I visited the plant department of a shaft-sinking contractor. They build their own special machines and want one this year, and at most one a year after that. It is for round underground car-park shafts in wet ground next to buildings. The lining sinks as the floor is dug away, the shaft stays flooded, and nobody may go down. They need a remote-controlled excavation robot that holds itself in the lining, digs the whole floor and sends the spoil up as slurry.

What it must fit:
- Lining 21.0 m inside and 22.6 m outside, in rings of ten equal segments. Any segment can carry a bracket made to our drawing.
- Slurry plant for 600 m3/h at 6 bar, through DN200 PN10 flanges to EN 1092.
- Supply from the surface: 690 V with 160 kW for pumping, and 1,100 l/min of oil at 250 bar, 315 bar at peak.
- Their recovery winches, with 36 mm rope.

What it must do:
- Cut a shaft 23 m across, from the centre out to beneath the lining.
- Pass down the lining with at least 40 mm free at every point of the wall.
- Cut with 100 kN at the tools, continuously. The ground is stiff clay, gravel and soft rock.
- Work under 80 m of muddy water, IP68.
- Weigh no more than 260 t, which is what their 400 t crane can lift at the radius they have.
- Stay locked, and let nothing swing or drop, when oil or power fails or the stop button is pressed.

It travels by road in pieces and is put together beside the shaft, where there will be welders. Worn parts are changed at the surface, between shafts or after the winches have brought the machine up.

They have about 5 million euros for the machine without the surface plant. They have a good plate shop and would rather pay for steel and hours than for tooling that they use once.

## Design

**What the lining decides**

The cut has a radius of 11.5 m, but the lining's inner face lies at 10.5 m. The tool must therefore work a metre outside the bore that it came down through. A vertical mast on a travelling beam would cut a flat floor, but a drum of 0.77 m radius would need its axis at 10.73 m, behind the lining's inner face. A crawler would dig away its own ground. I choose a frame locked in the lining, with an arm that leans outward beneath it.

Ten segments take two, five or ten evenly spaced legs. Two cannot stand steadily and ten double the locks, so there are five, one on every second segment.

**Five legs on uneven brackets**

At 236 t each leg carries 47 t. Five stiff legs never share evenly. If only three saddles bear, the worst takes 0.45 of a central weight, about 1,040 kN in air; under water, buoyancy roughly makes up for the boom's overhang. It acts 6.77 m from the hub floor's edge, so the moment is 7.0 MN m. There the leg is a box 1,011 wide and 1,050 deep in 30 mm plate, with a section modulus of 39,000 cm3: 180 MPa, half the yield of S355.

Each leg is split at 7.45 and 9.1 m radius for the road. The inner joint has the larger moment, with tension below, so four extra M36 bolts sit under the box there. In the same case they see about 340 kN each, against some 600 kN of preload.

A vee saddle with a 600 mm mouth finds the bracket's horn and carries the weight. A 250 mm bolt then moves out by 150 mm, into the bracket's socket. The bracket isn't in the model yet; it and its segment must be worked out for the 1,040 kN. The bolt's 160 mm cylinder gives 500 kN at 250 bar, and a check valve holds it. The shoes' corners lie at 10,452 mm, 48 mm off the lining.

A box ring hangs under the legs on five bolted posts and ties them together. It has six radial stubs. A lighter tube ring is bolted on in five bays.

**Reaching the centre and the wall**

The boom's pivot is 3.8 m from the shaft axis. It swings from 45 degrees inward to 66 outward, and the drum lies 5.35 to 7.65 m from the pivot. Outward, 3.80 + 7.65 × sin 66° + 0.77 gives 11.56 m. Inward and drawn in, the drum's axis comes within 20 mm of the shaft's.

A fixed 7.65 m boom would have fewer parts, but would leave a trough 4.5 m deeper below the pivot than at the wall. The 2.3 m telescope halves that to 2.2 m.

**Forces on each axis**

*Drum.* Two 5.5 l motors at 250 bar give 21.9 kN m each. Coupled directly they would make 57 kN at the picks, too little. Gears of 18, 25 and 45 teeth multiply by 2.5. Less 13 per cent of losses, that is 95 kN m, or 123 kN at 0.774 m; motors of 4.4 l would make only 98 kN. A limiter holds the drum to 250 bar, so the gears bear no more than 4.4 l motors would put on them at 315. The idlers also set the motors 1.13 m behind the drum's axis. The plate between them and the drum is 30 mm off, so the larger motors have a longer body, not a wider one.

*Swing.* I estimate inner boom, head and drum at 19.5 t and the outer boom at 10 t. With the 19.5 t taken at the drum, the weight in water makes 1.29 MN m at full reach, and 100 kN of cutting adds 0.77. Two 320/180 cylinders pull 2,750 kN on their shortest lever of 0.79 m: 2.17 MN m. Pushing outward they have more, and a limiter holds them to 2.15.

*Telescope.* A 220/140 cylinder pulls 565 kN. The hanging weight of 191 kN and 100 kN of cutting leave about half for friction and clay.

*Slew.* Five drives of 34 kN m through 160:18 give 1.51 MN m, or 140 kN at the drum at full reach. The drum is drawn out of the cut before slewing. Overturning is about 3.7 MN m, which puts some 125 kN on the worst inner M36 bolt of the slewing ring.

**Sliding and turning in mud**

The inner boom is an 800 mm box of 30 mm plate. It slides on sixteen bronze pads with graphite plugs, against stainless strips. Fully out, the pad groups are 1.21 m apart and the worst pair carries about 1,230 kN, or 11 MPa. Shims set the play; a scraper and a rubber wiper close the mouth.

The slewing ring and its pinions run in a closed oil well under the hub. Compensators keep this oil, and the drum's gear oil, 0.5 bar over the mud, so a worn seal leaks outward. The hub, legs and ring brace flood, and need not resist 80 m of water.

**Slurry, oil and signals**

The pump sits behind the drum. Nine 70 mm openings, 26 mm off the picks, draw at 3.8 m/s. At 600 m3/h and 6 bar the useful power is 100 kW of the 160 kW supplied.

Slurry, oil and current cross the slewing axis in a rotary union. At the boom's pivot the slurry has a swivel joint and the hoses hang in loops. A sliding pipe and an energy chain follow the telescope.

Slew brakes are set by springs, the swing and telescope have counterbalance valves, and the stop button dumps the oil. The valve boards sit in turned stainless pots with O-ring lids.

**Building one**

One machine pays for no patterns or dies. Nearly everything is S355, torch-cut, rolled where it is round, and welded. Small nibs centre pieces in their seats. The two slewing-ring seats are faced after welding, because plate pulls as it cools. Pins and gears are 42CrMo4; teeth of module 20 are milled.

One lug shape serves all five cylinder forks, and one 140 mm pin serves those. The ten rope sheaves turn on load pins of the same size. Pulling at 315 bar, a swing cylinder loads its pin to 56 MPa in shear and about 240 MPa in bending.

Bearings, slewing ring, cylinders, motors, union, pump, load pins, valves and seals are bought.

**Assembly and service**

Hub and leg roots are welded first, then extensions, tips, ring brace and tube bays are bolted on. The turning frame goes under the hub with its ring and union. The well is closed and the drives are set. The boom, built complete with its head, is pinned in last, before the hoses and lid.

At the surface, picks pull out of their holders, lock cylinders come out through windows under the leg tips, and the drum motors are reached through a bolted hatch.

**Check against the brief**

- 23 m cut, centre to wall: met, 23.1 m.
- 40 mm free in the lining: met on the drawing, 48 mm with the machine centred. Only 8 mm of that is for building errors, so the shoes must be surveyed, and a tip flange faced back if one stands out.
- 100 kN at the tools: not shown yet. It is 123 kN with 250 bar at the motors, and 123 × 205/250 still gives 100 kN at 205 bar. That leaves 45 bar for hoses and valves, out and back; their loss at 880 l/min must be worked out before release, and measured. The gears' teeth must still be checked for 95 kN m at the drum: the pinions' flanks see about 1,000 MPa before shock, and tempered 42CrMo4 lasts at some 750, so they must be hardened or widened.
- 260 t: met at a calculated 236 t; to be weighed.
- 600 m3/h at 6 bar from 160 kW: to be tested. The pump is rated for the flow, and must reach 63 per cent efficiency. The line's flanges are DN200 PN10, with eight M20 bolts on 295 mm; the hose's upper end still has to be drawn with the same.
- Oil: met. The drum takes 880 of the 1,100 l/min, so the swing slows below its 2 degrees a second while cutting.
- 80 m, IP68: to be pressure-tested. Encoder, inclinometer and load pins are rated for 10 bar, and heavy slurry comes near 9. The makers must still confirm that depth for the pump, union and other sensors.
- Holding on failure: provided on locks, slew, swing and telescope; to be tested. The drum has no brake, and could turn on a fitter's hands while picks are changed. So an M36 bolt sits on a spacer in each side of the head. With the oil shut off and the spacer taken out, it screws 40 mm into a lug on the drum. The two lugs stop the drum half a turn apart, so every pick can be reached.
- Winches: each leg has two sheaves for 36 mm rope. Twenty falls carry 11.8 t each if they share evenly; the rope's safety factor is to be confirmed. A common 36 mm rope breaks at 83 t, a factor of 7.0. One sheave a leg would leave 3.5, where lifting asks for 5. The sheaves' load pins stop the winches at 16 t a fall, which is a factor of 5.2. Whether the winches can hold twice the rope is still to be checked.
- Road and site: missed by the hub, 6.9 m across, and its lid, 6.3 m across. The legs' outer parts unbolt, and the leg roots and ring arcs are welded at the shaft. The turning frame, 4.0 m wide, needs special transport or more site welds. So do the tube bays, 3.9 m wide; the slewing ring, 4.2 m across, can only go as a wide load. The hub and lid must come in sections and be welded at each shaft, with the hub's ring seat faced there after the last weld. The floor's seams don't line up with those of walls and deck, so it has to be worked out where the hub parts, and how its seat is faced flat to 0.2 mm in the open.
- 5 million euros: not costed. Plate, hours and quotes must be added up before release. Torch-cut plate, shared pins and lugs, and catalogue drives serve it.

Weak spots that stay open: the floor is dished by 2.2 m, and the contractor must say whether the base slab can take that or the boom must change. The gear cases beside the drum limit a pass to about 0.2 m. Slurry runs at 5.3 m/s in the DN200 pipe, which will wear its bends, so they need spares.

The model that follows doesn't yet have the sectioned hub and lid, or the stronger gears. I hold back its release for them, because they change parts that we cut.

design.py (build123d, millimetres) builds the pieces and their assembly, and ends with product, the parts list, where each made piece names the folder of its shop programs. Its other words: bodies: what moves as one, the first standing still; joins: how the copies of a body hold; joints: a tree, each at 0 in the pose drawn; loops: pins that close a linkage; couples: gears, screws, belts and cables; cables: drawn only; order: each copy with the way it comes from, and how far; show: about six seconds of the product at work; stands: false if it is held, hung or bolted down; mounted: what a wall, door or bench holds; digs: goes into the ground; yearly: how many are made in a year; spec: the ratings, loads, sizes and flows of such a product; drives: what moves each axis; tools: tool points with their payload. Part 1 of 5:

FILE: design.py
"""Main machine of a 23 m caisson shaft sinker: five legs, a slewing frame, a telescopic boom and a cutting drum."""
import math
from functools import partial

from build123d import *


def sin(a): return math.sin(math.radians(a))
def cos(a): return math.cos(math.radians(a))
def tan(a): return math.tan(math.radians(a))
def asin(v): return math.degrees(math.asin(v))
def heading(dx, dy): return math.degrees(math.atan2(dy, dx))
def polar(r, a): return (r * cos(a), r * sin(a))
def ring_of(r, count, first=0): return [polar(r, first + 360 * k / count) for k in range(count)]
def grid(xs, ys): return [(x, y) for x in xs for y in ys]
def shifted(spots, dx, dy=0): return [(x + dx, y + dy) for x, y in spots]


# ---- Threads, fits, pins and lugs
PITCH = {3: 0.5, 8: 1.25, 16: 2, 20: 2.5, 24: 3, 30: 1.5, 36: 3}
CLEAR = {3: 3.4, 8: 9, 16: 17.5, 20: 22, 24: 26, 36: 39}
GLAND_D, GLAND_PITCH = 20, 1.5  # cable gland thread to EN 60423
ROOT_GAP = 0.2  # across the nibs of a welded seat; half of it between plates that meet on a curve
WELD_GAP, WIDE_GAP, NIB_R = 1.5, 3, 8  # a side, round small and large pieces in torch-cut seats; the nibs are dressed at fit-up
EDGE_BREAK = 0.5  # ground on torch-cut edges; their corners, and openings in rolled plates, are dressed by hand. None of this is drawn
RIM_CHAMFER = 1  # on turned flanges
GASKET_T, GASKET_GAP = 3, 2.5
SPIGOT_PLAY, RUN_PLAY, PIN_PLAY, PRESS = 0.2, 0.3, 0.5, 0.1  # on the diameter
SIDE_PLAY, GRIND_STOCK = 1, 0.15  # a side
PORT_D, PORT_L, FLOOD_D, GROMMET_WALL = 30, 16, 80, 15
SWELL, SMALL_SWELL, CLEAT_SWELL = 5, 3, 1.5  # by which rubber is drawn into its seat
PIN_D, PIN_L, PIN_HEAD_D, PIN_HEAD_T, PULLER_DEPTH = 140, 300, 260, 30, 50
PIN_BOLTS = ring_of(102, 2)
LUG_T, LUG_R, LUG_H, LUG_BASE = 60, 170, 290, 700
FORK_GAP = PIN_L - 2 * LUG_T

# ---- Legs. Plates are butt welded from blanks of 2500 x 1250 at most
LEGS, FIRST_LEG = 5, -90
LEG_BOTTOM, LEG_DEPTH, LEG_T, LEG_TAPER = 7350, 1050, 30, 2
LEG_TOP, LEG_MID, WEB_H = LEG_BOTTOM + LEG_DEPTH, LEG_BOTTOM + LEG_DEPTH / 2, LEG_DEPTH - 2 * LEG_T
LEG_SEAM, SPLICE_R, TIP_R, TIP_HALF = 5250, 7450, 9100, 310
FLANGE_T, FLANGE_EAR, FLANGE_LIP, FLANGE_RIM = 50, 130, 20, 110
SPLICE_ROWS, TIP_ROWS, ROW_SPAN, BOLT_OFF, UNDER_BOLTS = 6, 4, 900, 65, (-300, -100, 100, 300)
RAIL_D, RAIL_WALL, RAIL_FROM, RAIL_L, RAIL_HEIGHTS, RAIL_INSET = 50, 3, 3500, 3900, (550, 1100), 60
TIP_RAIL_FROM, TIP_RAIL_L = SPLICE_R + FLANGE_T, 1500  # the rails part at the splice
STANCHION_W, STANCHION_T, STANCHION_FROM, STANCHION_STEP = 100, 15, 80, 1245

# ---- Shoes, locks and rope blocks
# Each shoe lands on the horn of a wall bracket, which is surveyed and shimmed to it and also holds the lock's socket
SHOE_R, SHOE_T, SHOE_W, SHOE_BOTTOM, SHOE_H = 10440, 40, 1020, 6850, 2400
SHOE_BACK = SHOE_R - SHOE_T
SHOE_NOTCH_W, SHOE_NOTCH_H, SHOE_SPLAY, SHOE_DEPTH, SHOE_WEB_T = 340, 500, 2.75, 560, 30
CHEEK_ROOT = (SHOE_BACK - SHOE_WEB_T * sin(SHOE_SPLAY)) / cos(SHOE_SPLAY)
RAMP_R, RAMP_ARC = 520, 23  # both ends of the face are rolled back by 40, to ride over the lining's joints
RAMP_L = RAMP_R * sin(RAMP_ARC)
SADDLE_T, SADDLE_OFF, SADDLE_MOUTH, HORN_R = 60, 150, 600, 60
LOCK_D, LOCK_L, LOCK_STROKE, SLEEVE_D, SLEEVE_L = 250, 330, 150, 350, 360
LOCK_BUSH_D, LOCK_BUSH_FROM, LOCK_BUSH_L, LOCK_WIPER_W, VENT_D, VENTS, VENT_Z = 280, 45, 130, 15, 25, 8, 340
STUD_D, STUD_PITCH, STUD_L = 64, 3, 64
LOCK_BOLTS, SPANNER_HOLES = ring_of(152, VENTS, 180 / VENTS), ring_of(70, 2)
LOCK_WINDOW_R, LOCK_WINDOW = 9520, (660, 400, 100)  # under the tip
LOCK_BORE, LOCK_ROD, LOCK_TUBE, LOCK_FLANGE_T, LOCK_BARREL_L = 160, 80, 200, 30, 460
BLOCK_R, BLOCK_OFF, BLOCK_H, BLOCK_RADIUS, BLOCK_BASE, BLOCK_BASE_W = 9480, 160, 1000, 400, 620, 680  # two blocks stand side by side on each leg
SHEAVE_D, SHEAVE_GROOVE_D, ROPE_D = 720, 620, 36
KEEPER_R, KEEPER_T, KEEPER_ARC, KEEPER_DRAIN_D = SHEAVE_D / 2 + 10, 10, 170, 40

# ---- Tube ring and its struts
HOOP_R, HOOP_Z, HOOP_D, HOOP_WALL = 10290, 8350, 140, 8
BAY_FOOT_W, BAY_FOOT_H, BAY_FOOT_T, HOOP_FOOT_Z, STRUT_FOOT_Z = 160, 860, 20, 8090, 7950  # each bay unbolts for the road
BAY_BOLTS = grid((-45, 45), (-380, 380))
HOOP_FROM = SHOE_SPLAY + asin(BAY_FOOT_T / (HOOP_R - HOOP_D / 2))
HOOP_ARC = 180 / LEGS - HOOP_FROM
STRUT_D, STRUT_WALL, STRUT_FROM, STRUT_LEVELS = 120, 6, 7850, (7830, 8190)
HANGER_ANGLES, HANGER_W, HANGER_H, HANGER_T = (10, 28), 260, 620, 20

# ---- Ring brace and its stubs
STUBS, FIRST_STUB, STUB_W, STUB_TIP = 6, -72, 1200, 10400
BRACE_IN, BRACE_OUT, BRACE_TOP, BRACE_H, BRACE_T, BRACE_MID_ARC = 5950, 7100, 6750, 1200, 25, 16
BRACE_BOTTOM, BRACE_WALL_H = BRACE_TOP - BRACE_H, BRACE_H - 2 * BRACE_T
STUB_FROM = 5915
STUB_PLATE_L = (STUB_TIP - BRACE_T - STUB_FROM) / 2
POST_R, POST_L, POST_W, POST_WALL, PAD_L, PAD_W = 6520, 900, 500, 20, 1000, 740
POST_H = LEG_BOTTOM - BRACE_TOP - 2 * FLANGE_T
POST_BOLTS = grid((-350, 350), (-310, 310))

# ---- Hub and lid
HUB_R, HUB_WALL_T, HUB_PLATES, INNER_WALL_ARC = 3050, 30, 10, 22
HOSE_HOLE_D, LINE_HOLE_D, WEB_HOLE_D = 200, 100, 600
FLOOR_T, FLOOR_IN, FLOOR_SEAM, FLOOR_OUT, FLOOR_PLATES = 50, 1000, 1880, 3450, 20
FLOOR_TOP = LEG_BOTTOM + LEG_T
FLOOR_DRAIN_R, FLOOR_DRAIN_D, MANHOLE, MANHOLE_ANGLE = 2600, 150, (500, 650, 100), 90
DECK_Z, DECK_T, DECK_IN, DECK_OUT, RIB_T, RIB_OFF = FLOOR_TOP + WEB_H, 40, 2100, 3100, 30, 475
COAMING_T, COAMING_H, SEAT_T, SEAT_IN, LID_R, RIM_T = 20, 600, 40, 2900, 3130, 20
SEAT_Z = DECK_Z + DECK_T + COAMING_H
LID_BOLTS = [polar(3085, a) for a in (-9, 9)]
DOME_Z = SEAT_Z + SEAT_T + RIM_T
GORES, GORE_T, GORE_GAP, DOME_RADIUS, DOME_FOOT, DOME_TOP = 20, 8, 0.1, 4325, 2990, 900  # gores rolled one way for a dished head
GORE_FROM, GORE_TO = asin(DOME_TOP / DOME_RADIUS), asin(DOME_FOOT / DOME_RADIUS)
DOME_CENTRE = DOME_Z - DOME_RADIUS * cos(GORE_TO)
CROWN_Z = DOME_CENTRE + (DOME_RADIUS + GORE_T) * cos(GORE_FROM)
CROWN_R, CROWN_T, CROWN_HOLE_D, VENT_R, CROWN_COLLAR_D, CROWN_COLLAR_T = 940, 25, 360, 480, 800, 40
EYE_L, EYE_H, EYE_T, EYE_HOLE_D, EYE_SLOPE, EYE_ANGLES = 480, 160, 30, 70, 23, (-126, 54)
INLET_ANGLE, INLET_SPREAD, INLET_D, INLET_BORE, INLET_L, UMBILICAL_D = 18, 3, 240, 210, 160, 160
INLET_Z = SEAT_Z - COAMING_H / 2 - WELD_GAP + ROOT_GAP / 4  # the sleeves lie on the bottom of their ports
OIL_HOSE_D, RAM_HOSE_D, LOCK_HOSE_D, FLUSH_HOSE_D, POWER_D, LEAD_D = 70, 38, 30, 30, 60, 10

# ---- Gears and splines
# Teeth of module 20 are milled, being too coarse for the hob
MODULE, ADDENDUM, BACKLASH = 20, 18, 1
RING_TEETH, PINION_TEETH, IDLER_TEETH, WHEEL_TEETH = 160, 18, 25, 45
GEAR_W = 100
SPLINE_MODULE, SPLINE_TEETH, SPLINE_ANGLE, SPLINE_PLAY = 6, 28, 25, 0.2
SPLINE_D, SPLINE_BORE = SPLINE_MODULE * (SPLINE_TEETH + 2), SPLINE_MODULE * (SPLINE_TEETH - 2) + 2
END_PLATE_D, END_PLATE_T, END_BOLTS = 230, 25, ring_of(42, 2)

# ---- Slewing ring, slew drives and rotary union
SLEW_H, SLEW_INNER_H, SLEW_STEP, RACE_R, NOSE_R, SLEW_OUT_R = 270, 230, 20, 1830, 1930, 2100
FACING, PILOT_PLAY, SLEW_FOOT_R, SLEW_LAND_R = 6, 0.25, 1650, 1915  # both seats are sunk after welding, flat to 0.2; their shoulders centre the rings
SLEW_Z = FLOOR_TOP - FLOOR_T + FACING - SLEW_H
SLEW_BOLTS, INNER_BOLT_R, OUTER_BOLT_R, SLEW_SEAL_W = 40, 1740, 2010, 50
SEAL_CLAMPS, SEAL_CLAMP_IN, SEAL_CLAMP_OUT, SEAL_CLAMP_T, SEAL_CLAMP_GAP = 10, 1850, 1985, 8, 0.1  # the gap between two is in degrees
SEAL_BOLT_R, SEAL_BOLT_DEPTH, SEAL_RECESS = 1950, 48, SLEW_SEAL_W - SMALL_SWELL
BOLT_SLEEVE_D, BOLT_SLEEVE_WALL, BOLT_SLEEVE_L = 70, 15, 200  # gives the outer ring's bolts a grip of 6.8 diameters
FLOOR_SCREWS, TABLE_SCREWS = [polar(r, a) for r in (2250, 2900) for a in (-6, 6)], [polar(1870, a) for a in (-15, 0, 15)]  # hold the plates for facing
DRIVE_R, PINION_Z = MODULE * (RING_TEETH - PINION_TEETH) / 2, SLEW_Z + 100
DRIVE_SPIGOT_D, DRIVE_FLANGE_D, DRIVE_FLANGE_T, DRIVE_H = 420, 600, 40, 1320
DRIVE_BOLTS = ring_of(260, 18, 10)
UNION_FLANGE_D, UNION_FLANGE_T, UNION_SPINDLE_D, UNION_D, UNION_FOOT, UNION_H, UNION_NECK = 860, 50, 440, 640, 130, 1300, 95
UNION_BOLTS, UNION_PORTS, UNION_PORT_D = ring_of(385, 6, 30), ring_of(300, 2), 160
UNION_Z = SLEW_Z + FACING + GASKET_GAP
WELL_IN, WELL_OUT, WELL_T, WELL_Z = 380, 1100, 30, FLOOR_TOP + GASKET_GAP
WELL_BOLTS, WELL_PORTS, WELL_PORT_D, WELL_GLAND = ring_of(1055, 20, 9), [polar(740, a) for a in (-36, 36)], 50, polar(900, 54)
ARM_W, ARM_ANGLE, SOCKET_HOLE = 240, FIRST_LEG + 360 / LEGS, polar(INNER_BOLT_R, 25)
ARM_BOLTS, READER_SCREWS, EARTH_R = grid((520,), (-60, 60)), grid((500,), (-35, 35)), 720
ARM_BUSH_D, ARM_FLOAT = 60, 3
UNION_LUG_TOP = WELL_Z - UNION_Z - ARM_FLOAT

# ---- Turning frame
SLEW_POSE = -15
TABLE_T, TABLE_R, TABLE_SEAM, TABLE_PLATES, DRAIN_R, DRAIN_SECTOR = 80, 1910, 480, 10, 1400, 2
CHEEK_T, CHEEK_IN, CHEEK_TOP, CHEEK_BOTTOM = 100, 590, SLEW_Z + FACING - TABLE_T, 5750
CHEEK_OUT = CHEEK_IN + CHEEK_T
TAIL_X, TAIL_W, TAIL_TIP, CHEEK_SEAMS = -3000, 1200, (-2000, 3550), (-550, 450)
SHOULDER, KNEE_TOP, KNEE_BOTTOM = (2000, CHEEK_TOP), (2950, 6500), (2150, CHEEK_BOTTOM)
PIVOT, NOSE_RADIUS = (3800, 4750), 450
FRAME_WEB_L, FRAME_WEB_T, WEB_INSET, BELLY_T, BELLY_FROM, BELLY_L, CHIN_L = 1000, 30, 30, 60, -2300, 2400, 2000
BULKHEAD_X, DIAPHRAGM_X, BELLY_HOLE_FROM, RAM_HOSE_Z, BEAM_H, BEAM_T = -500, 900, 250, 5970, 300, 80
GUSSET_L, GUSSET_H, GUSSET_T, GUSSET_X = 920, 450, 40, 900
PIPE_WINDOW_Z, PIPE_WINDOW = 6550, (420, 600, 80)
PIVOT_D, BOSS_D, CHEEK_BOSS_L, PIVOT_HEAD_D = 250, 400, 260, 390
PIVOT_BOLTS = ring_of(162, 6)
LADDER_L, LADDER_W, LADDER_OFF, LADDER_Y, RUNG_D, RUNG_STEP, STRINGER_W, STRINGER_T = 3900, 500, 850, -300, 30, 300, 80, 20

# ---- Boom: x runs from the pivot to the drum, z to the side that faces the wall
SWING_POSE, SWING_RANGE, STROKE = -42, (-45, 66), 2300  # degrees outward from plumb
INNER_W, INNER_WALL, INNER_FROM, PIN_HOLE_D = 800, 30, -300, 300
INNER_CLEAR = INNER_W / 2 - INNER_WALL
WEAR_T, SHIM_T, WEAR_L, WEAR_W, WEAR_Y, WEAR_PLAY = 30, 5, 400, 140, 325, 1  # the shims set the play
STRIP_T, STRIP_L, INNER_STRIP_X, OUTER_STRIP_X = 5, 2850, 850, -400
WEAR_BOLTS = grid((100, 300), (0,))
BOOM_CLEAR, BOOM_T, BOOM_FROM, BOOM_PLATE_L = INNER_W / 2 + STRIP_T + WEAR_T + SHIM_T + WEAR_PLAY, 40, -420, 2035
BOOM_HALF, BOOM_TO = BOOM_CLEAR + BOOM_T, BOOM_FROM + 2 * BOOM_PLATE_L
MOUTH_PAD_X, TAIL_PAD_X = BOOM_TO - WEAR_L - 20, INNER_FROM + 20
COLLAR_W, BAND_H, COLLAR_T, COPE_D, CAP_T, SCRAPER_T = 1160, 1240, 80, 40, 80, 20
COLLAR_BOLTS = grid((-530, 530), range(-390, 391, 260)) + grid(range(-390, 391, 260), (-530, 530))
WIPER_T, WIPER_GAP, WIPER_LIP, BREATHERS, BREATHER_D = 8, 7, 1, ring_of(370, 4, 45), 140
BOOM_BOSS_L, BUSH_D, BUSH_FLANGE_T = 130, 290, 16
LUG_X, RAM_Y, ANCHOR_X = 1270, 330, -800
RAM_BORE, RAM_ROD, RAM_TUBE, RAM_CLOSED, RAM_STROKE, RAM_VALVE_Z = 320, 180, 380, 3325, 2460, 1100
TELE_BORE, TELE_ROD, TELE_TUBE, TELE_FLANGE_D = 220, 140, 270, 460
TELE_BOLTS = ring_of(185, 6)
ROD_EYE_D, ROD_NECK, PISTON_L, GLAND_L, BASE_L = 300, 220, 160, 160, 90
BRACKET_X, NOSE_BRACKET_X, BRACKET_T, LOOP_Z, POWER_Y, HOSE_PAIR = (1000, 3050), 70, 30, 900, 930, 42
FEED_Y, POWER_FEED_Y, FLUSH_FEED_Y = 150, 330, 480
TELE_FEED_Y, TELE_BACK_Y, TELE_PAIR, TELE_PIPE_X, TELE_PIPE_Z = -80, -380, 32, -620, 660  # the telescope's lines turn back along the boom to its cap
CHAIN_X, CHAIN_END, CHAIN_Y, CHAIN_W, CHAIN_H, CHAIN_LINK = 1300, 3450, -800, 400, 150, 175  # its bend lies at CHAIN_X with the boom drawn in
GUIDE_FROM, GUIDE_TO, GUIDE_T, GUIDE_W, GUIDE_H = 760, 3210, 10, CHAIN_W + 20, LOOP_Z + CHAIN_H + 10
ANCHOR_W, ANCHOR_H, CHAIN_FOOT_W, CHAIN_BOLTS = 430, 260, 340, grid((-50,), (-55, 55))
FOOT_W = 1040
FOOT_BOLTS = grid((-465, 465), (-300, 0, 300)) + grid((-300, 0, 300), (-465, 465))

# ---- Cutter head, measured from the drum's axis
DRUM_X, HEAD_L, HEAD_HALF, HEAD_IN, ROOF_T, SIDE_T = 5350, 1450, 560, 890, 60, 50
ROOF_X = DRUM_X - HEAD_L - ROOF_T
IDLER_X = -MODULE * (WHEEL_TEETH + IDLER_TEETH) / 2
MOTOR_X = IDLER_X - MODULE * (IDLER_TEETH + PINION_TEETH) / 2
HOOD_X, HOOD_T, HEAD_WALL_T, ROOF_HOLE_Y = -800, 50, 30, 720
CASE_T, CASE_WALL, CASE_SMALL_R, CASE_GASKET_T, CASE_GAP, CASE_COVER_T = 200, 70, 310, 2, 1.6, 50
CASE_Y = HEAD_IN + SIDE_T
CASE_BOLTS = ([polar(HEAD_HALF - CASE_WALL / 2, a) for a in (-100, -60, -20, 20, 60, 100)]
              + [(MOTOR_X + x, y) for x, y in (polar(CASE_SMALL_R - CASE_WALL / 2, a) for a in (105, 180, 255))] + grid((-630,), (-397, 397)))
DOWEL_D, DOWEL_SEAT_D, DOWEL_L, DOWEL_DEPTH, DOWELS = 25, 24.97, 60, 30, grid((-800,), (-357, 357))
OIL_PLUGS, OIL_PORTS = grid((MOTOR_X - 210, 460), (0,)), grid((-920,), (-240, 240))
COMPENSATOR_X, COMPENSATOR_D, COMPENSATOR_H, COMPENSATOR_FOOT_T, COMPENSATOR_BOLTS = -1150, 400, 400, 25, ring_of(225, 4, 45)
ROOF_ROW, HOOD_ROW, SIDE_ROW = range(-600, 601, 100), range(-750, 751, 250), range(-1400, -899, 125)  # the hatch closes the head's box, and is bolted all round
HATCH_BOLTS = grid((-HEAD_L - ROOF_T / 2,), ROOF_ROW) + grid((HOOD_X - HOOD_T / 2,), HOOD_ROW) + grid(SIDE_ROW, (-HEAD_IN - SIDE_T / 2, HEAD_IN + SIDE_T / 2))
HATCH_EYES = grid((-1170,), (-500, 500))
WHEEL_Y, MOTOR_SPIGOT_D, MOTOR_D, MOTOR_L = CASE_Y + 51, 300, 500, 480
MOTOR_BOLTS, HOUSING_BOLTS = ring_of(200, 12), ring_of(178, 12, 15)
HOUSING_D, HOUSING_FLANGE_D, HOUSING_FLANGE_T, HOUSING_FROM, BEARING_CAP_T, END_FLOAT = 320, 395, 15, 775, 20, 0.5
BEARING_ID, BEARING_OD, BEARING_W, BEARING_Y, SEAT_OVER = 190, 290, 100, 840, 0.04  # spherical roller bearing 24038 on an m6 seat
ROLLER_ID, ROLLER_OD, ROLLER_W = 160, 240, 109  # cylindrical roller bearing NNF 5032, in each idler
SNAP_GROOVE_D, SNAP_GROOVE_W, SNAP_SPAN, SNAP_OD, SNAP_T = 236, 5.2, 95.2, 260, 3  # that bearing's two grooves, over their outer flanks, and its snap rings WRE 240
IDLER_HUB_W, IDLER_RECESS_D, IDLER_FILLET = 89, 280, 1.5  # between the snap rings, and round them
IDLER_RECESS = (GEAR_W - IDLER_HUB_W) / 2
SHAFT_D, SHAFT_FROM, FACE_SEAL_W, RUN_OUT = 220, 600, 50, 50
FACE_SEAL_Y = BEARING_Y - 2 * END_FLOAT - FACE_SEAL_W
LOCKING_D, LOCKING_L, LOCKING_Y, LOCKING_SCREWS = 285, 118, 626, ring_of(126, 18)  # keyless locking assembly 220 x 285
GROOVE_W, GROOVE_DEPTH, IDLER_GROOVES = 7, 4, (25 - PIN_L, -25)  # for O-rings of 5 mm cord
LEAD_IN_ANGLE, LEAD_IN_L = 20, 4  # at each mouth that these O-rings enter, to ISO 3601-2; its edges are stoned round
LEAD_IN_W = LEAD_IN_L * tan(LEAD_IN_ANGLE)
DRUM_D, DRUM_WALL, DRUM_W, DISC_T, DRUM_HUB_D, DRUM_HUB_Y = 1000, 40, 1720, 50, 400, (590, 760)
DRUM_LOCK, DRUM_LOCK_SPACER_L = (-460, 515), 75  # a bolt in each side of the head; without its spacer it reaches into a lug on the drum
DRUM_LUG_T, DRUM_LUG_R, DRUM_LUG_ANGLES = 50, 40, {1: -15, -1: -100}  # they stop the drum half a turn apart
PICKS, PICK_TURN, PICK_STEP, PICK_ATTACK = 36, 130, 45, 45
GAUGE_PICKS, GAUGE_Y, GAUGE_YAW, GAUGE_FIRST = 3, 755, 30, {1: 35, -1: 75}  # at each end, turned outward to cut the drum free
HOLDER_D, HOLDER_L, SHANK_D, SHANK_L, PICK_L = 110, 190, 38, 90, 145
PUMP_Z, PUMP_FOOT_W, PUMP_FOOT_T, PUMP_INLET_D, PUMP_OUTLET = -1000, 840, 40, 250, (480, 230)
PUMP_BOLTS = grid((-360, 360), (-360, 360))
SUMP_W, SUMP_BACK, SUMP_TOP, SUMP_KNEE, SUMP_LIP = 260, PUMP_Z - PUMP_FOOT_W / 2, (-880, -HEAD_HALF), (-120, -1060), (40, -900)
DUCT_BACK, DUCT_FRONT, DUCT_MOUTH = (-HEAD_L, PUMP_Z - PUMP_INLET_D / 2 - HEAD_WALL_T), (-HEAD_L, PUMP_Z + PUMP_INLET_D / 2), (-260, -790)
SUMP_BACK_L, SUMP_FLOOR_L, SUMP_FRONT_L, SUMP_FLOOR_FROM = 1320, 200, 1126, 12
GRILLE_FROM, GRILLE_L, GRILLE_W, MESH, MESH_AT = 85, 895, 900, 70, grid((610, 705, 800), (-95, 0, 95))

# ---- Slurry line, DN200, with flanges to EN 1092 PN10
PIPE_D, PIPE_WALL, ELBOW_R, SLEEVE_PIPE_D, PIPE_Y = 220, 10, 305, 280, 1040
PIPE_BORE = PIPE_D - 2 * PIPE_WALL
PIPE_FLANGE_D, PIPE_FLANGE_T, PIPE_FLANGE_L = 340, 30, 70
PIPE_BOLTS = ring_of(147.5, 8, 22.5)
TAIL_L, TAIL_FLANGE_D, TAIL_FLANGE_T, HOSE_D, HOSE_ANGLE = 250, 300, 40, 240, -56
THRUST_T, THRUST_Z, THRUST_FOOT_T, THRUST_BOLTS_Y = 60, -400, 50, (660, 740)
BEND_L, SWIVEL_L, RISER_L = ELBOW_R + PIPE_FLANGE_L, 190, 1775  # BEND_L: from the corner of a flanged elbow to its face
SIDE_PIPE_Y, SIDE_PIPE_Z = PIPE_Y + 2 * ELBOW_R + SWIVEL_L, UNION_Z - UNION_NECK - GASKET_GAP - BEND_L
SIDE_RUN, SIDE_SLOPE, FRAME_STAY_AT = math.dist((0, SIDE_PIPE_Z), PIVOT), heading(PIVOT[0], SIDE_PIPE_Z - PIVOT[1]), 3550
SLIDE_PIPE_L, SLEEVE_FROM, SLEEVE_PIPE_L, STAY_T, STAY_X = 2840, BEND_L + GASKET_GAP + PIPE_FLANGE_L, 2680, 30, (1000, 2900)
SLEEVE_WALL, LINER_WALL = 15, 12
LINER_D = SLEEVE_PIPE_D - 2 * SLEEVE_WALL
PIPE_GLAND_D, PIPE_GLAND_L, PIPE_SEAL_W, GUIDE_RING_W, FLUSH_Z, FLUSH_D = 320, 120, 25, 40, 28, 12
RETAINER_BORE, RETAINER_T, RETAINER_SCREWS = 232, 15, ring_of(150, 6)

# ---- Valve boxes and electronics
TRAY_L, TRAY_W, TRAY_T, HUB_TRAY_R, HUB_TRAY_ANGLE, FRAME_TRAY_X = 1200, 700, 30, 2480, 54, -1550
VALVE_X, VALVE_L, VALVE_W, VALVE_H = -230, 560, 440, 420
VALVE_BOLTS = grid((-220, 220), (-280, 280))
POT_X, POT_D, POT_BORE, POT_H, POT_FLOOR, POT_FOOT_D, POT_LID_T = 380, 220, 170, 100, 20, 300, 20
POT_BOLTS, POT_SCREWS, POT_GLANDS = ring_of(130, 3), ring_of(99, 6, 30), ring_of(45, 4, 45)
BOARD_L, BOARD_W, BOARD_T, STANDOFF_H = 120, 100, 1.6, 10
BOARD_HOLES = grid((-55, 55), (-45, 45))
SOCKET_D, SOCKET_L, SOCKET_OFF = 18, 20, 60  # keyed M12 sockets, pressure-tight
TILT_AT, TILT_SCREWS = (380, 260), grid((-45, 45), (0,))

LOW = (Align.CENTER, Align.MIN)
FROM_X = (Align.MIN, Align.CENTER)
CORNER = (Align.MIN, Align.MIN)
ON_Z = (Align.CENTER, Align.CENTER, Align.MIN)
UNDER_Z = (Align.CENTER, Align.CENTER, Align.MAX)


def leg_half(r):
    """Half the width of a leg at radius r."""
    return TIP_HALF + (TIP_R - FLANGE_T - r) * tan(LEG_TAPER)


def root_web_from():
    """Where the outer face of a leg's web starts, so that its inner corner meets the hub's wall."""
    r = HUB_R
    for _ in range(3):
        r = math.sqrt((HUB_R + ROOT_GAP / 2) ** 2 - (leg_half(r) - LEG_T * cos(LEG_TAPER)) ** 2) + LEG_T * sin(LEG_TAPER)
    return r


def splice_bolts(r, rows):
    side = leg_half(r - FLANGE_T) + BOLT_OFF
    return grid((-side, side), [ROW_SPAN * (k / (rows - 1) - 0.5) for k in range(rows)])


def under_bolts():
    """Under the splice, where the leg is in tension."""
    return grid(UNDER_BOLTS, (-LEG_DEPTH / 2 - BOLT_OFF,))


def bay_foot(long):
    """Where a bay is bolted to the side of a leg along x, or to its shoe, and the heading of that face."""
    return ((STRUT_FROM, leg_half(STRUT_FROM)), -LEG_TAPER) if long else (polar(HOOP_R, SHOE_SPLAY), SHOE_SPLAY)


def strut_ends(long):
    """Start, end and the headings of the two faces that a strut lies between, beside a leg along x."""
    angle = HANGER_ANGLES[long]
    x, y = polar(HOOP_R, angle)
    end = (x + HANGER_T / 2 * sin(angle), y - HANGER_T / 2 * cos(angle))
    root, lie = bay_foot(long)
    return shifted([root], *polar(BAY_FOOT_T, 90 + lie))[0], end, 90 + lie, 90 + angle


def strut_cuts(long):
    """Length and the two mitres of a strut."""
    a, b, first, last = strut_ends(long)
    way = heading(b[0] - a[0], b[1] - a[1])
    return math.dist(a, b), way - first, way - last


def brace_wall_arc(r):
    """The angle of each of the three wall plates between two stubs, with inner radius r."""
    return (360 / STUBS - 2 * asin(STUB_W / 2 / r)) / 3 - math.degrees(ROOT_GAP / 2 / r)


def hoop_sweep():
    return HOOP_ARC - math.degrees(ROOT_GAP / 4 / HOOP_R)


def hub_wall_arc():
    return 360 / HUB_PLATES - math.degrees(ROOT_GAP / 2 / HUB_R)


def tangent(point, centre, radius, side):
    """Where a line from the point touches a circle."""
    away = heading(point[0] - centre[0], point[1] - centre[1])
    x, y = polar(radius, away + side * (90 - asin(radius / math.dist(point, centre))))
    return (centre[0] + x, centre[1] + y)


def ram_line(swing):
    """Anchor and rod pin of the swing cylinders, in the turning frame's x and z."""
    off = BOOM_HALF + LUG_H
    return (ANCHOR_X, CHEEK_BOTTOM - LUG_H), (PIVOT[0] + LUG_X * sin(swing) - off * cos(swing), PIVOT[1] - LUG_X * cos(swing) - off * sin(swing))


# ---- Features that many pieces share


def holes(spots, d):
    """Round holes in the open sketch."""
    with Locations(*spots):
        Circle(d / 2, mode=Mode.SUBTRACT)


def nibs(spots):
    """They centre a piece in the gap of its weld."""
    with Locations(*spots):
        Circle(NIB_R)


def weld_seat(centre, d):
    """A torch-cut hole in the open sketch, for a tube or boss of that diameter."""
    holes([centre], d + 2 * WELD_GAP)
    nibs(shifted(ring_of(d / 2 + WELD_GAP, 3, 30), *centre))
    holes([centre], d + ROOT_GAP)


def tapped(face, spots, d, depth):
    """Blind tapped holes in a face of the open part, drilled three pitches deeper."""
    core = (d - PITCH[d]) / 2
    for x, y in spots:
        with Locations(face.location * Pos(x, y)):
            Cylinder(d / 2, depth, align=UNDER_Z, mode=Mode.SUBTRACT)
            Cylinder(core, depth + 3 * PITCH[d], align=UNDER_Z, mode=Mode.SUBTRACT)
        if d > 24:
            with Locations(face.location * Pos(x, y, -depth - 3 * PITCH[d])):
                Cone(0, core, core / tan(59), align=UNDER_Z, mode=Mode.SUBTRACT)  # the drill's point


def lead_in(mouth, d):
    """The cone that leads an O-ring down into a bore of the open part."""
    with Locations(mouth):
        Cone(d / 2, d / 2 + LEAD_IN_W, LEAD_IN_L, align=UNDER_Z, mode=Mode.SUBTRACT)


def outline(*points):
    """A polygon in the open sketch, whichever way round its points run."""
    area = sum(a[0] * b[1] - b[0] * a[1] for a, b in zip(points, points[1:] + points[:1]))
    Polygon(*(points if area > 0 else points[::-1]), align=None)


def sector(inner, outer, arc, straight_inside=False):
    """A piece of a ring, even about +x."""
    near = inner / cos(arc / 2) if straight_inside else inner
    with BuildSketch(mode=Mode.PRIVATE) as s:
        with BuildLine():
            Line(polar(near, -arc / 2), polar(outer, -arc / 2))
            CenterArc((0, 0), outer, -arc / 2, arc)
            Line(polar(outer, arc / 2), polar(near, arc / 2))
            if straight_inside:
                Line(polar(near, arc / 2), polar(near, -arc / 2))
            else:
                CenterArc((0, 0), inner, -arc / 2, arc)
        make_face()
    return s.sketch


def eared(base, centre, radius):
    """A lug: two base corners, and tangents from them to a round head."""
    left, right = tangent(base[0], centre, radius, -1), tangent(base[1], centre, radius, 1)
    with BuildSketch(mode=Mode.PRIVATE) as s:
        with BuildLine():
            edge = Polyline(left, base[0], base[1], right)
            TangentArc(right, left, tangent=edge % 1)
        make_face()
    return s.sketch


def oval(inset):
    """The outline of a gear case, round the drum wheel and the motor pinion."""
    big, small = HEAD_HALF - inset, CASE_SMALL_R - inset
    a = 90 + asin((big - small) / -MOTOR_X)
    x, y = polar(small, a)
    with BuildSketch(mode=Mode.PRIVATE) as s:
        with BuildLine():
            CenterArc((0, 0), big, -a, 2 * a)
            Line(polar(big, a), (MOTOR_X + x, y))
            CenterArc((MOTOR_X, 0), small, a, 360 - 2 * a)
            Line((MOTOR_X + x, -y), polar(big, -a))
        make_face()
    return s.sketch


def flank_angle(r, module, teeth, pressure, thinner):
    """Half the angle that an involute tooth takes up at radius r."""
    pitch_r = module * teeth / 2
    roll = math.acos(min(pitch_r * cos(pressure) / r, 1))
    return math.degrees((math.pi * module / 2 - thinner) / 2 / pitch_r + tan(pressure) - math.radians(pressure) - math.tan(roll) + roll)


def gear(teeth):
    """Milled teeth, one of them on +x: three arcs follow each involute, and the root is fully round."""
    pitch_r = MODULE * teeth / 2
    start, tip = max(pitch_r - 0.85 * MODULE, pitch_r * cos(20)), pitch_r + ADDENDUM
    flank = [(r, flank_angle(r, MODULE, teeth, 20, BACKLASH)) for r in (start + (tip - start) * (k / 6) ** 1.5 for k in range(7))]
    with BuildSketch(mode=Mode.PRIVATE) as s:
        with BuildLine():
            for a in (360 * k / teeth for k in range(teeth)):
                for side in (-1, 1):
                    arcs = [ThreePointArc(*[polar(r, a + side * half) for r, half in flank[k:k + 3]]) for k in (0, 2, 4)]
                CenterArc((0, 0), tip, a - flank[-1][1], 2 * flank[-1][1])
                TangentArc(arcs[0] @ 0, polar(start, a + 360 / teeth - flank[0][1]), tangent=-(arcs[0] % 0))
        make_face()
    return s.sketch


def gear_holes(teeth):
    """Oil holes, through which the blank is also screwed down for milling."""
    return ring_of(round(MODULE * teeth / 3, -1), 4, 45)


def spur_gear(teeth, bore=None):
    with BuildPart() as p:
        with BuildSketch():
            add(gear(teeth))
            holes(gear_holes(teeth), CLEAR[8])
            if bore:
                holes([(0, 0)], bore)
            else:
                Polygon(*spline_hole(), align=None, mode=Mode.SUBTRACT)
        extrude(amount=GEAR_W)
    return p.part


def toothed(module, teeth, pressure, thinner, radii, first=0, root=()):
    """Corner points of teeth whose flanks are straight between the radii; root lists (radius, degrees wider) below these."""
    flank = [(r, flank_angle(r, module, teeth, pressure, thinner) + wider) for r, wider in (*root, *[(r, 0) for r in radii])]
    return [polar(r, first + 360 * k / teeth + side * half) for k in range(teeth) for side in (-1, 1) for r, half in flank[::-side]]


def spline_hole():
    """Splined bore, 28 teeth of module 6 at 25 degrees."""
    return toothed(SPLINE_MODULE, SPLINE_TEETH, SPLINE_ANGLE, -2 * SPLINE_PLAY, [SPLINE_MODULE * SPLINE_TEETH / 2 + k for k in (-4.7, -1, 3, 7)])


def hobbed_spline():
    """The hob leaves a fillet in the root."""
    root, pitch_r = SPLINE_MODULE * (SPLINE_TEETH / 2 - 1.25), SPLINE_MODULE * SPLINE_TEETH / 2
    return toothed(SPLINE_MODULE, SPLINE_TEETH, SPLINE_ANGLE, SPLINE_PLAY, [pitch_r + k for k in (-6, -3, 0, 3, 6)], root=((root, 1), (root + 0.5, 0.35)))


def spline_shaft():
    return toothed(SPLINE_MODULE, SPLINE_TEETH, SPLINE_ANGLE, 0, (SPLINE_BORE / 2 - 2, SPLINE_MODULE * SPLINE_TEETH / 2, SPLINE_D / 2))


def turned(*profile):
    """Revolves a half section (radius, z) in the open part."""
    with BuildSketch(Plane.XZ, mode=Mode.PRIVATE) as s:
        outline(*profile)
    revolve(s.sketch, Axis.Z)


def broken_rim(d, height):
    """The rim of a turned flange on z = 0, with both edges chamfered."""
    return [(d / 2 - RIM_CHAMFER, 0), (d / 2, RIM_CHAMFER), (d / 2, height - RIM_CHAMFER), (d / 2 - RIM_CHAMFER, height)]


def sleeve_profile(outer, inner, length, lead=1):
    a, b = inner / 2, outer / 2
    return [(a + lead, 0), (b - lead, 0), (b, lead), (b, length - lead), (b - lead, length), (a + lead, length), (a, length - lead), (a, lead)]


def tube(d, wall, length):
    with BuildPart() as p:
        with BuildSketch():
            Circle(d / 2)
            Circle(d / 2 - wall, mode=Mode.SUBTRACT)
        extrude(amount=length)
    return p.part


def strip(length, width, thickness, *drilled, seat=None):
    """A rectangular plate from x = 0, even about y = 0, with its (spots, diameter) holes and a (centre, diameter) weld seat."""
    with BuildPart() as p:
        with BuildSketch():
            Rectangle(length, width, align=FROM_X)
            for spots, d in drilled:
                holes(spots, d)
            if seat:
                weld_seat(*seat)
        extrude(amount=thickness)
    return p.part


def panel(length, width, thickness, *drilled, window=None):
    """A rectangular plate about its middle, with its holes and a (length, width, corner radius) window."""
    with BuildPart() as p:
        with BuildSketch():
            Rectangle(length, width)
            for spots, d in drilled:
                holes(spots, d)
            if window:
                RectangleRounded(*window, mode=Mode.SUBTRACT)
        extrude(amount=thickness)
    return p.part


def disc(d, thickness, *drilled):
    with BuildPart() as p:
        with BuildSketch():
            Circle(d / 2)
            for spots, bore in drilled:
                holes(spots, bore)
        extrude(amount=thickness)
    return p.part


def ring_plate(inner, outer, arc, thickness, *drilled, straight_inside=False):
    with BuildPart() as p:
        with BuildSketch():
            add(sector(inner, outer, arc, straight_inside))
            for spots, d in drilled:
                holes(spots, d)
        extrude(amount=thickness)
    return p.part


def rolled_wall(inner, thickness, arc, height, ports=(), d=0):
    """A rolled plate that stands on z = 0, with ports at half its height at those angles."""
    with BuildPart() as p:
        extrude(sector(inner, inner + thickness, arc), amount=height, dir=(0, 0, 1))
        for a in ports:
            with Locations(Rot(0, 0, a) * Pos(inner, 0, height / 2) * Rot(0, 90, 0) * Rot(0, 0, 45)):
                Cylinder(d / 2, 4 * thickness, mode=Mode.SUBTRACT)
    return p.part


def cleat(d, thickness, swell, *bores):
    """Bought split rubber insert, with (spots, diameter) bores for its lines."""
    # It goes in loose, and its own bolts swell it; it is drawn swollen and without them
    return disc(d + 2 * swell, thickness, *bores)


def grommet(d, thickness):
    """Bought; the plate lies between its barb, under z = 0, and its flange."""
    seat, bore = d / 2, d / 2 - GROMMET_WALL
    with BuildPart() as p:
        turned((bore + 4, -12), (seat - 3, -12), (seat + 4, 0), (seat, 0), (seat, thickness), (seat + GROMMET_WALL, thickness), (seat + GROMMET_WALL, thickness + 10),
               (bore + 4, thickness + 10), (bore, thickness + 6), (bore, -8))
    return p.part


def port_fitting(flats, hexagon, d, height, bore):
    """Bought, with a captive seal under its hexagon."""
    with BuildPart() as p:
        with BuildSketch():
            RegularPolygon(flats / 2, 6, major_radius=False)
        extrude(amount=hexagon)
        Cylinder(d / 2, height, align=ON_Z)
        Cylinder(PORT_D / 2, PORT_L, align=UNDER_Z)
        with Locations((0, 0, -PORT_L)):
            Cylinder(bore / 2, PORT_L + hexagon, align=ON_Z, mode=Mode.SUBTRACT)
    return p.part


def make_screw_plug():
    with BuildPart() as p:
        Cylinder(PORT_D / 2 + 3, 4, align=ON_Z)
        Cylinder(PORT_D / 2, PORT_L, align=UNDER_Z)
        with BuildSketch(Plane.XY.offset(4)):
            RegularPolygon(17 / 2, 6, major_radius=False)
        extrude(amount=-9, mode=Mode.SUBTRACT)
    return p.part


def make_grommet():
    return grommet(HOSE_HOLE_D, BELLY_T)


# ---- Hub
# The hub floods and drains freely, by its floor and its crown. Under it, floor, slewing ring and table close a well that is full of oil,
# 0.5 bar over the mud: rollers, teeth and pinions run in it


def make_drive_floor():
    step = 360 / FLOOR_PLATES
    corners = [polar(FLOOR_SEAM / cos(step / 2), step * k) for k in (-1.5, -0.5, 0.5, 1.5)]
    with BuildPart() as p:
        with BuildSketch():
            outline((0, 0), polar(FLOOR_SEAM, -180 / LEGS), *corners, polar(FLOOR_SEAM, 180 / LEGS))
            Circle(FLOOR_IN, mode=Mode.SUBTRACT)
            holes([(DRIVE_R, 0)], DRIVE_SPIGOT_D + SPIGOT_PLAY)
            holes([(DRIVE_R + x, y) for x, y in DRIVE_BOLTS], 24)
            holes([SOCKET_HOLE], LINE_HOLE_D)  # each bolt of the inner ring is slewed under it for the socket
        extrude(amount=FLOOR_T)
        tapped(Plane.XY.offset(FLOOR_T), [spot for spot in WELL_BOLTS if abs(heading(*spot)) < 180 / LEGS], 20, 32)
    return p.part


def make_well_plug():
    return cleat(LINE_HOLE_D, FLOOR_T - 10, SMALL_SWELL)


def floor_bolts():
    return [polar(OUTER_BOLT_R, a * 180 / SLEW_BOLTS) for a in (-1, 1)]


def make_floor_sector():
    drilled = (floor_bolts(), CLEAR[36]), (FLOOR_SCREWS, CLEAR[8]), ([(FLOOR_DRAIN_R, 0)], FLOOR_DRAIN_D)
    with BuildPart() as p:
        add(ring_plate(FLOOR_SEAM, FLOOR_OUT, 360 / FLOOR_PLATES, FLOOR_T, *drilled, straight_inside=True))
        Cylinder(SLEW_OUT_R + PILOT_PLAY, FACING, rotation=(0, 0, 180), align=ON_Z, mode=Mode.SUBTRACT)  # seat of the outer ring
    return p.part


def make_bolt_sleeve():
    return tube(BOLT_SLEEVE_D, BOLT_SLEEVE_WALL, BOLT_SLEEVE_L)


def make_hub_wall():
    return rolled_wall(HUB_R - HUB_WALL_T, HUB_WALL_T, hub_wall_arc(), WEB_H)


def make_manhole_wall():
    """The manhole is cut before rolling, so its sides stand square to the plate."""
    width, height, corner = MANHOLE
    arc = math.degrees(width / (HUB_R - HUB_WALL_T / 2))
    with BuildPart() as p:
        add(make_hub_wall())
        with BuildSketch(Plane.XY.offset(WEB_H / 2)):
            add(sector(HUB_R - 2 * HUB_WALL_T, HUB_R + HUB_WALL_T, arc))
        extrude(amount=height / 2, both=True, mode=Mode.SUBTRACT)
        fillet([edge for edge in edges(Select.LAST) if edge.length < 2 * HUB_WALL_T], corner)
    return p.part


def make_hub_leg_wall():
    return rolled_wall(HUB_R - HUB_WALL_T, HUB_WALL_T, hub_wall_arc(), WEB_H, (0,), LINE_HOLE_D)


def make_leg_transit():
    return cleat(LINE_HOLE_D, HUB_WALL_T - 10, SMALL_SWELL, ([(0, 0)], LOCK_HOSE_D))


def make_hub_inner_wall():
    """Hangs the slewing ring from deck and ribs; a fitter passes between two of them."""
    return rolled_wall(DECK_IN, HUB_WALL_T, INNER_WALL_ARC, WEB_H)


def rib_from():
    return math.sqrt((DECK_IN + HUB_WALL_T + ROOT_GAP / 4) ** 2 - RIB_OFF ** 2)


def rib_length():
    return math.sqrt((HUB_R - HUB_WALL_T - ROOT_GAP / 4) ** 2 - (RIB_OFF + RIB_T) ** 2) - rib_from()


def make_hub_rib():
    return strip(rib_length(), WEB_H, RIB_T, ([(rib_length() / 2, 0)], 2 * HOSE_HOLE_D))


def make_deck_sector():
    return ring_plate(DECK_IN, DECK_OUT, 360 / HUB_PLATES, DECK_T)


def make_coaming():
    return rolled_wall(HUB_R - COAMING_T, COAMING_T, hub_wall_arc(), COAMING_H)


def make_inlet_coaming():
    return rolled_wall(HUB_R - COAMING_T, COAMING_T, hub_wall_arc(), COAMING_H, (-INLET_SPREAD, INLET_SPREAD), INLET_D + 2 * WELD_GAP)


def make_coaming_rib():
    """Between the deck's edge and the lid's seat."""
    with BuildPart() as p:
        with BuildSketch():
            outline((0, 0), (DECK_OUT - HUB_R, 0), (LID_R - HUB_R, COAMING_H), (0, COAMING_H))
        extrude(amount=RIB_T)
    return p.part


def make_inlet_sleeve():
    with BuildPart() as p:
        turned(*sleeve_profile(INLET_D, INLET_BORE, INLET_L, 4))
    return p.part


def make_inlet_seal():
    """Grips the umbilical over most of the sleeve, and takes its pull."""
    return cleat(INLET_BORE, INLET_L - 20, SMALL_SWELL, ([(0, 0)], UMBILICAL_D))


def make_lid_seat():
    return ring_plate(SEAT_IN, LID_R, 360 / HUB_PLATES, SEAT_T, (LID_BOLTS, 24))


def make_lid_rim():
    return ring_plate(SEAT_IN, LID_R, 360 / HUB_PLATES, RIM_T, (LID_BOLTS, CLEAR[24]))


def make_lid_gore():
    apex = GORE_GAP / 2 / sin(180 / GORES)
    with BuildPart() as p:
        with BuildSketch(Plane.XZ):
            add(sector(DOME_RADIUS, DOME_RADIUS + GORE_T, GORE_TO - GORE_FROM), rotation=90 - (GORE_FROM + GORE_TO) / 2)
        extrude(amount=HUB_R, both=True)
        with BuildSketch():
            outline((apex, 0), (apex + DOME_RADIUS, -DOME_RADIUS * tan(180 / GORES)), (apex + DOME_RADIUS, DOME_RADIUS * tan(180 / GORES)))
        extrude(amount=2 * DOME_RADIUS, mode=Mode.INTERSECT)
    return p.part


def make_lid_crown():
    return ring_plate(CROWN_HOLE_D / 2, CROWN_R, 180, CROWN_T, ([(VENT_R, 0)], FLOOD_D))


def make_crown_collar():
    return disc(CROWN_COLLAR_D, CROWN_COLLAR_T, ([(0, 0)], CROWN_HOLE_D))


def make_crown_seal():
    return cleat(CROWN_HOLE_D, CROWN_T, SWELL, ([(0, 0)], PIPE_D - 2 * SWELL))


def make_lifting_eye():
    with BuildPart() as p:
        with BuildSketch():
            add(eared([(-EYE_L / 2, 0), (EYE_L / 2, 0)], (0, EYE_H / 2 + 5), EYE_H / 2 - 5))
            holes([(0, EYE_H / 2 + 5)], EYE_HOLE_D)
        extrude(amount=EYE_T)
    return p.part


def well_cover(*drilled):
    return ring_plate(WELL_IN, WELL_OUT, 180, WELL_T, ([(x, y) for x, y in WELL_BOLTS if x > 0], CLEAR[20]), *drilled)


def make_well_cover():
    """This half holds the union's stator against turning."""
    return well_cover((ARM_BOLTS, ARM_BUSH_D), ([(EARTH_R, 0)], 8), ([WELL_GLAND], GLAND_D))


def make_ported_well_cover():
    return well_cover((WELL_PORTS, WELL_PORT_D), *[(shifted(COMPENSATOR_BOLTS, *port), 16) for port in WELL_PORTS])


def make_well_gasket():
    return disc(2 * WELL_OUT, GASKET_T, ([(0, 0)], 2 * FLOOR_IN), (WELL_BOLTS, CLEAR[20]))


def make_well_seal():
    return cleat(2 * WELL_IN, WELL_T, SWELL, ([(0, 0)], UNION_D - 2 * SWELL))


def make_arm_bush():
    """Bought; the bolt clamps its steel sleeve, and its rubber gives to the run-out of the slewing ring."""
    bore, sleeve, rubber, top = CLEAR[24] / 2, 20, ARM_BUSH_D / 2 + CLEAT_SWELL, WELL_T + ARM_FLOAT
    with BuildPart() as p:
        turned((bore, -ARM_FLOAT), (sleeve, -ARM_FLOAT), (sleeve, 0), (rubber, 0), (rubber, WELL_T), (sleeve, WELL_T), (sleeve, top), (bore, top))
    return p.part


def make_earth_lug():
    with BuildPart() as p:
        Box(36, 18, 4, align=ON_Z)
        Cylinder(CLEAR[8] / 2, 4, align=ON_Z, mode=Mode.SUBTRACT)
        with Locations((-30, 0, 6.5)):
            Cylinder(6, 30, rotation=(0, 90, 0))
    return p.part


# ---- Legs


def leg_plate(start, end, scallop=None):
    """A tapered top or bottom plate; at the hub its end is cut to a ring of radius scallop."""
    with BuildPart() as p:
        with BuildSketch():
            outline((start, -leg_half(start)), (end, -leg_half(end)), (end, leg_half(end)), (start, leg_half(start)))
            if scallop:
                Circle(scallop + ROOT_GAP / 2, mode=Mode.SUBTRACT)
        extrude(amount=LEG_T)
    return p.part


def make_leg_root_top():
    return leg_plate(DECK_IN, LEG_SEAM, DECK_OUT)


def make_leg_root_bottom():
    return leg_plate(HUB_R, LEG_SEAM, FLOOR_OUT)


def make_leg_plate():
    return leg_plate(LEG_SEAM, SPLICE_R - FLANGE_T)


def make_extension_plate():
    return leg_plate(SPLICE_R + FLANGE_T, TIP_R - FLANGE_T)


def make_tip_plate():
    return strip(SHOE_BACK - TIP_R - FLANGE_T, 2 * TIP_HALF, LEG_T)


def make_open_tip_plate():
    """The lock cylinder is changed through its window, and the leg floods through it."""
    with BuildPart() as p:
        add(make_tip_plate())
        with BuildSketch():
            with Locations((LOCK_WINDOW_R - TIP_R - FLANGE_T, 0)):
                RectangleRounded(*LOCK_WINDOW)
        extrude(amount=LEG_T, mode=Mode.SUBTRACT)
    return p.part


def leg_web_length():
    return (SPLICE_R - FLANGE_T - root_web_from()) / cos(LEG_TAPER) / 2


def make_leg_web():
    return strip(leg_web_length(), WEB_H, LEG_T)


def extension_web_from():
    return SPLICE_R + FLANGE_T + LEG_T * sin(LEG_TAPER)


def make_extension_web():
    foot = shifted(BAY_BOLTS, (STRUT_FROM - extension_web_from()) / cos(LEG_TAPER), STRUT_FOOT_Z - LEG_MID)
    return strip((TIP_R - FLANGE_T - extension_web_from()) / cos(LEG_TAPER), WEB_H, LEG_T, (foot, 24))


def make_tip_web():
    return strip(SHOE_BACK - TIP_R - FLANGE_T, WEB_H, LEG_T)


def make_leg_diaphragm():
    width = 2 * math.floor(leg_half(POST_R + LEG_T) - LEG_T / cos(LEG_TAPER))
    return panel(width, WEB_H, LEG_T, window=(width - 2 * FLANGE_RIM, WEB_H - 2 * FLANGE_RIM, FLANGE_RIM))


def leg_flange(r, rows, d, under=()):
    half, below = round(leg_half(r - FLANGE_T)), FLANGE_EAR if under else FLANGE_LIP
    with BuildPart() as p:
        with BuildSketch():
            with Locations((0, -LEG_DEPTH / 2 - below)):
                Rectangle(2 * (half + FLANGE_EAR), below + LEG_DEPTH + FLANGE_LIP, align=LOW)
            RectangleRounded(2 * (half - FLANGE_RIM), LEG_DEPTH - 2 * FLANGE_RIM, FLANGE_RIM, mode=Mode.SUBTRACT)
            holes([*splice_bolts(r, rows), *under], d)
        extrude(amount=FLANGE_T)
    return p.part


def make_splice_flange():
    return leg_flange(SPLICE_R, SPLICE_ROWS, CLEAR[36], under_bolts())


def make_tapped_splice_flange():
    return leg_flange(SPLICE_R, SPLICE_ROWS, 36, under_bolts())


def make_tip_flange():
    return leg_flange(TIP_R, TIP_ROWS, CLEAR[36])


def make_tapped_tip_flange():
    return leg_flange(TIP_R, TIP_ROWS, 36)

def shoe_openings():
    """In the open sketch: the notch at the top, and the seat of the lock's sleeve."""
    with Locations((0, SHOE_H)):
        RectangleRounded(SHOE_NOTCH_W, 2 * SHOE_NOTCH_H, 60, mode=Mode.SUBTRACT)
    weld_seat((0, LEG_MID - SHOE_BOTTOM), SLEEVE_D)


def make_shoe_face():
    with BuildPart() as p:
        with BuildSketch(Plane.YZ):
            with Locations((RAMP_L, 0)):
                Rectangle(SHOE_H - 2 * RAMP_L, SHOE_T, align=CORNER)
            for y, lean in ((RAMP_L, 1), (SHOE_H - RAMP_L, -1)):
                with Locations((y, SHOE_T - RAMP_R)):
                    add(sector(RAMP_R - SHOE_T, RAMP_R, RAMP_ARC), rotation=90 + lean * RAMP_ARC / 2)
        extrude(amount=SHOE_W / 2, both=True)
        with BuildSketch():
            Rectangle(2 * SHOE_W, SHOE_H, align=LOW)
            shoe_openings()
        extrude(amount=RAMP_R, both=True, mode=Mode.INTERSECT)
    return p.part


def make_shoe_cheek():
    nose = RAMP_R - SHOE_T - 5
    back = math.sqrt(nose ** 2 - RAMP_L ** 2) - nose
    with BuildPart() as p:
        with BuildSketch():
            with BuildLine():
                Polyline((back, SHOE_H), (-260, SHOE_H), (-SHOE_DEPTH, SHOE_H - 300), (-SHOE_DEPTH, 450), (-260, 0), (back, 0))
                Line((0, RAMP_L), (0, SHOE_H - RAMP_L))
                TangentArc((0, RAMP_L), (back, 0), tangent=(0, -1))
                TangentArc((0, SHOE_H - RAMP_L), (back, SHOE_H), tangent=(0, 1))
            make_face()
            holes(shifted(BAY_BOLTS, HOOP_R - CHEEK_ROOT, HOOP_FOOT_Z - SHOE_BOTTOM), 24)
        extrude(amount=SHOE_WEB_T, dir=(0, 0, 1))
    return p.part


def shoe_half(r):
    """Half the width between a shoe's cheeks."""
    return r * tan(SHOE_SPLAY) - SHOE_WEB_T / cos(SHOE_SPLAY)


def make_shoe_saddle():
    """Its vee finds the wall bracket's horn from 300 aside, sets the lock's height and bearing, and carries the leg."""
    half, height = shoe_half(SHOE_BACK - SADDLE_OFF - SADDLE_T), LEG_BOTTOM - SHOE_WEB_T - SHOE_BOTTOM
    with BuildPart() as p:
        with BuildSketch():
            outline((-half, 0), (-SADDLE_MOUTH / 2, 0), (0, SADDLE_MOUTH / 2), (SADDLE_MOUTH / 2, 0), (half, 0), (half, height), (-half, height))
            fillet(vertices().filter_by_position(Axis.X, -1, 1), HORN_R)
        extrude(amount=SADDLE_T)
    return p.part


def make_shoe_rib():
    near, far = shoe_half(SHOE_BACK - SHOE_DEPTH), shoe_half(SHOE_BACK)
    with BuildPart() as p:
        with BuildSketch():
            outline((-SHOE_DEPTH, -near), (0, -far), (0, far), (-SHOE_DEPTH, near))
        extrude(amount=SHOE_WEB_T)
    return p.part


def make_lock_diaphragm():
    with BuildPart() as p:
        with BuildSketch():
            Rectangle(2 * (TIP_HALF - LEG_T), WEB_H)
            weld_seat((0, 0), SLEEVE_D)
        extrude(amount=LEG_T)
    return p.part


def lock_sleeve_profile():
    seat, bore, body, shoulder = LOCK_BUSH_D / 2, LOCK_D / 2 + 3, SLEEVE_D / 2, LOCK_BUSH_FROM + LOCK_BUSH_L
    return [(seat + 1, 0), (body - 1, 0), (body, 1), (body, SLEEVE_L - 1), (body - 1, SLEEVE_L), (bore + 1, SLEEVE_L), (bore, SLEEVE_L - 1), (bore, shoulder), (seat, shoulder), (seat, 3)]


def make_lock_sleeve():
    with BuildPart() as p:
        turned(*lock_sleeve_profile())
        tapped(Plane.XY.offset(SLEEVE_L), LOCK_BOLTS, 20, 35)
        with Locations((0, 0, VENT_Z)):
            with PolarLocations(SLEEVE_D / 2, VENTS):  # the room behind the bolt breathes and sheds its silt into the leg
                Cylinder(VENT_D / 2, SLEEVE_D / 2, rotation=(0, 90, 0), mode=Mode.SUBTRACT)
    return p.part


def make_lock_bush():
    with BuildPart() as p:
        turned(*sleeve_profile(LOCK_BUSH_D + PRESS, LOCK_D + PIN_PLAY, LOCK_BUSH_L, 2))
    return p.part


def make_lock_wiper():
    """Bought; the bolt presses its lip back by 2."""
    seat, lip = LOCK_BUSH_D / 2 + 1, LOCK_D / 2 - 2
    with BuildPart() as p:
        turned((lip, 0), (seat, 0), (seat, LOCK_WIPER_W), (lip + 6, LOCK_WIPER_W), (lip, 4))
    return p.part


def lock_bolt_profile():
    """With the core hole of the rod's thread."""
    core, floor = (STUD_D - STUD_PITCH) / 2, LOCK_L - STUD_L - 6 * STUD_PITCH
    return [(0, 0), (LOCK_D / 2 - 15, 0), (LOCK_D / 2, 30), (LOCK_D / 2, LOCK_L - 2), (LOCK_D / 2 - 2, LOCK_L),
            (core + STUD_PITCH, LOCK_L), (core, LOCK_L - STUD_PITCH), (core, floor), (0, floor)]


def make_lock_bolt():
    with BuildPart() as p:
        turned(*lock_bolt_profile())
        with Locations((0, 0, LOCK_L)):
            Cylinder(STUD_D / 2, STUD_L + 2 * STUD_PITCH, align=UNDER_Z, mode=Mode.SUBTRACT)
        with Locations(*SPANNER_HOLES):
            Cylinder(9, 25, align=ON_Z, mode=Mode.SUBTRACT)  # for a pin spanner
    return p.part


def make_lock_barrel():
    """Bought; its front flange stands on z = 0."""
    room = LOCK_STROKE + 80
    with BuildPart() as p:
        turned((LOCK_ROD / 2 + 0.1, 0), (SLEEVE_D / 2, 0), (SLEEVE_D / 2, LOCK_FLANGE_T), (LOCK_TUBE / 2, LOCK_FLANGE_T), (LOCK_TUBE / 2, room + 160),
               (0, room + 160), (0, room + 100), (LOCK_BORE / 2, room + 100), (LOCK_BORE / 2, 100), (LOCK_ROD / 2 + 0.1, 100))
        with Locations((0, 0, room + 160)):
            Box(120, 100, LOCK_BARREL_L - room - 160, align=ON_Z)  # check valve and the stroke transducer's plug
        with Locations(*LOCK_BOLTS):
            Cylinder(CLEAR[20] / 2, LOCK_FLANGE_T, align=ON_Z, mode=Mode.SUBTRACT)
    return p.part
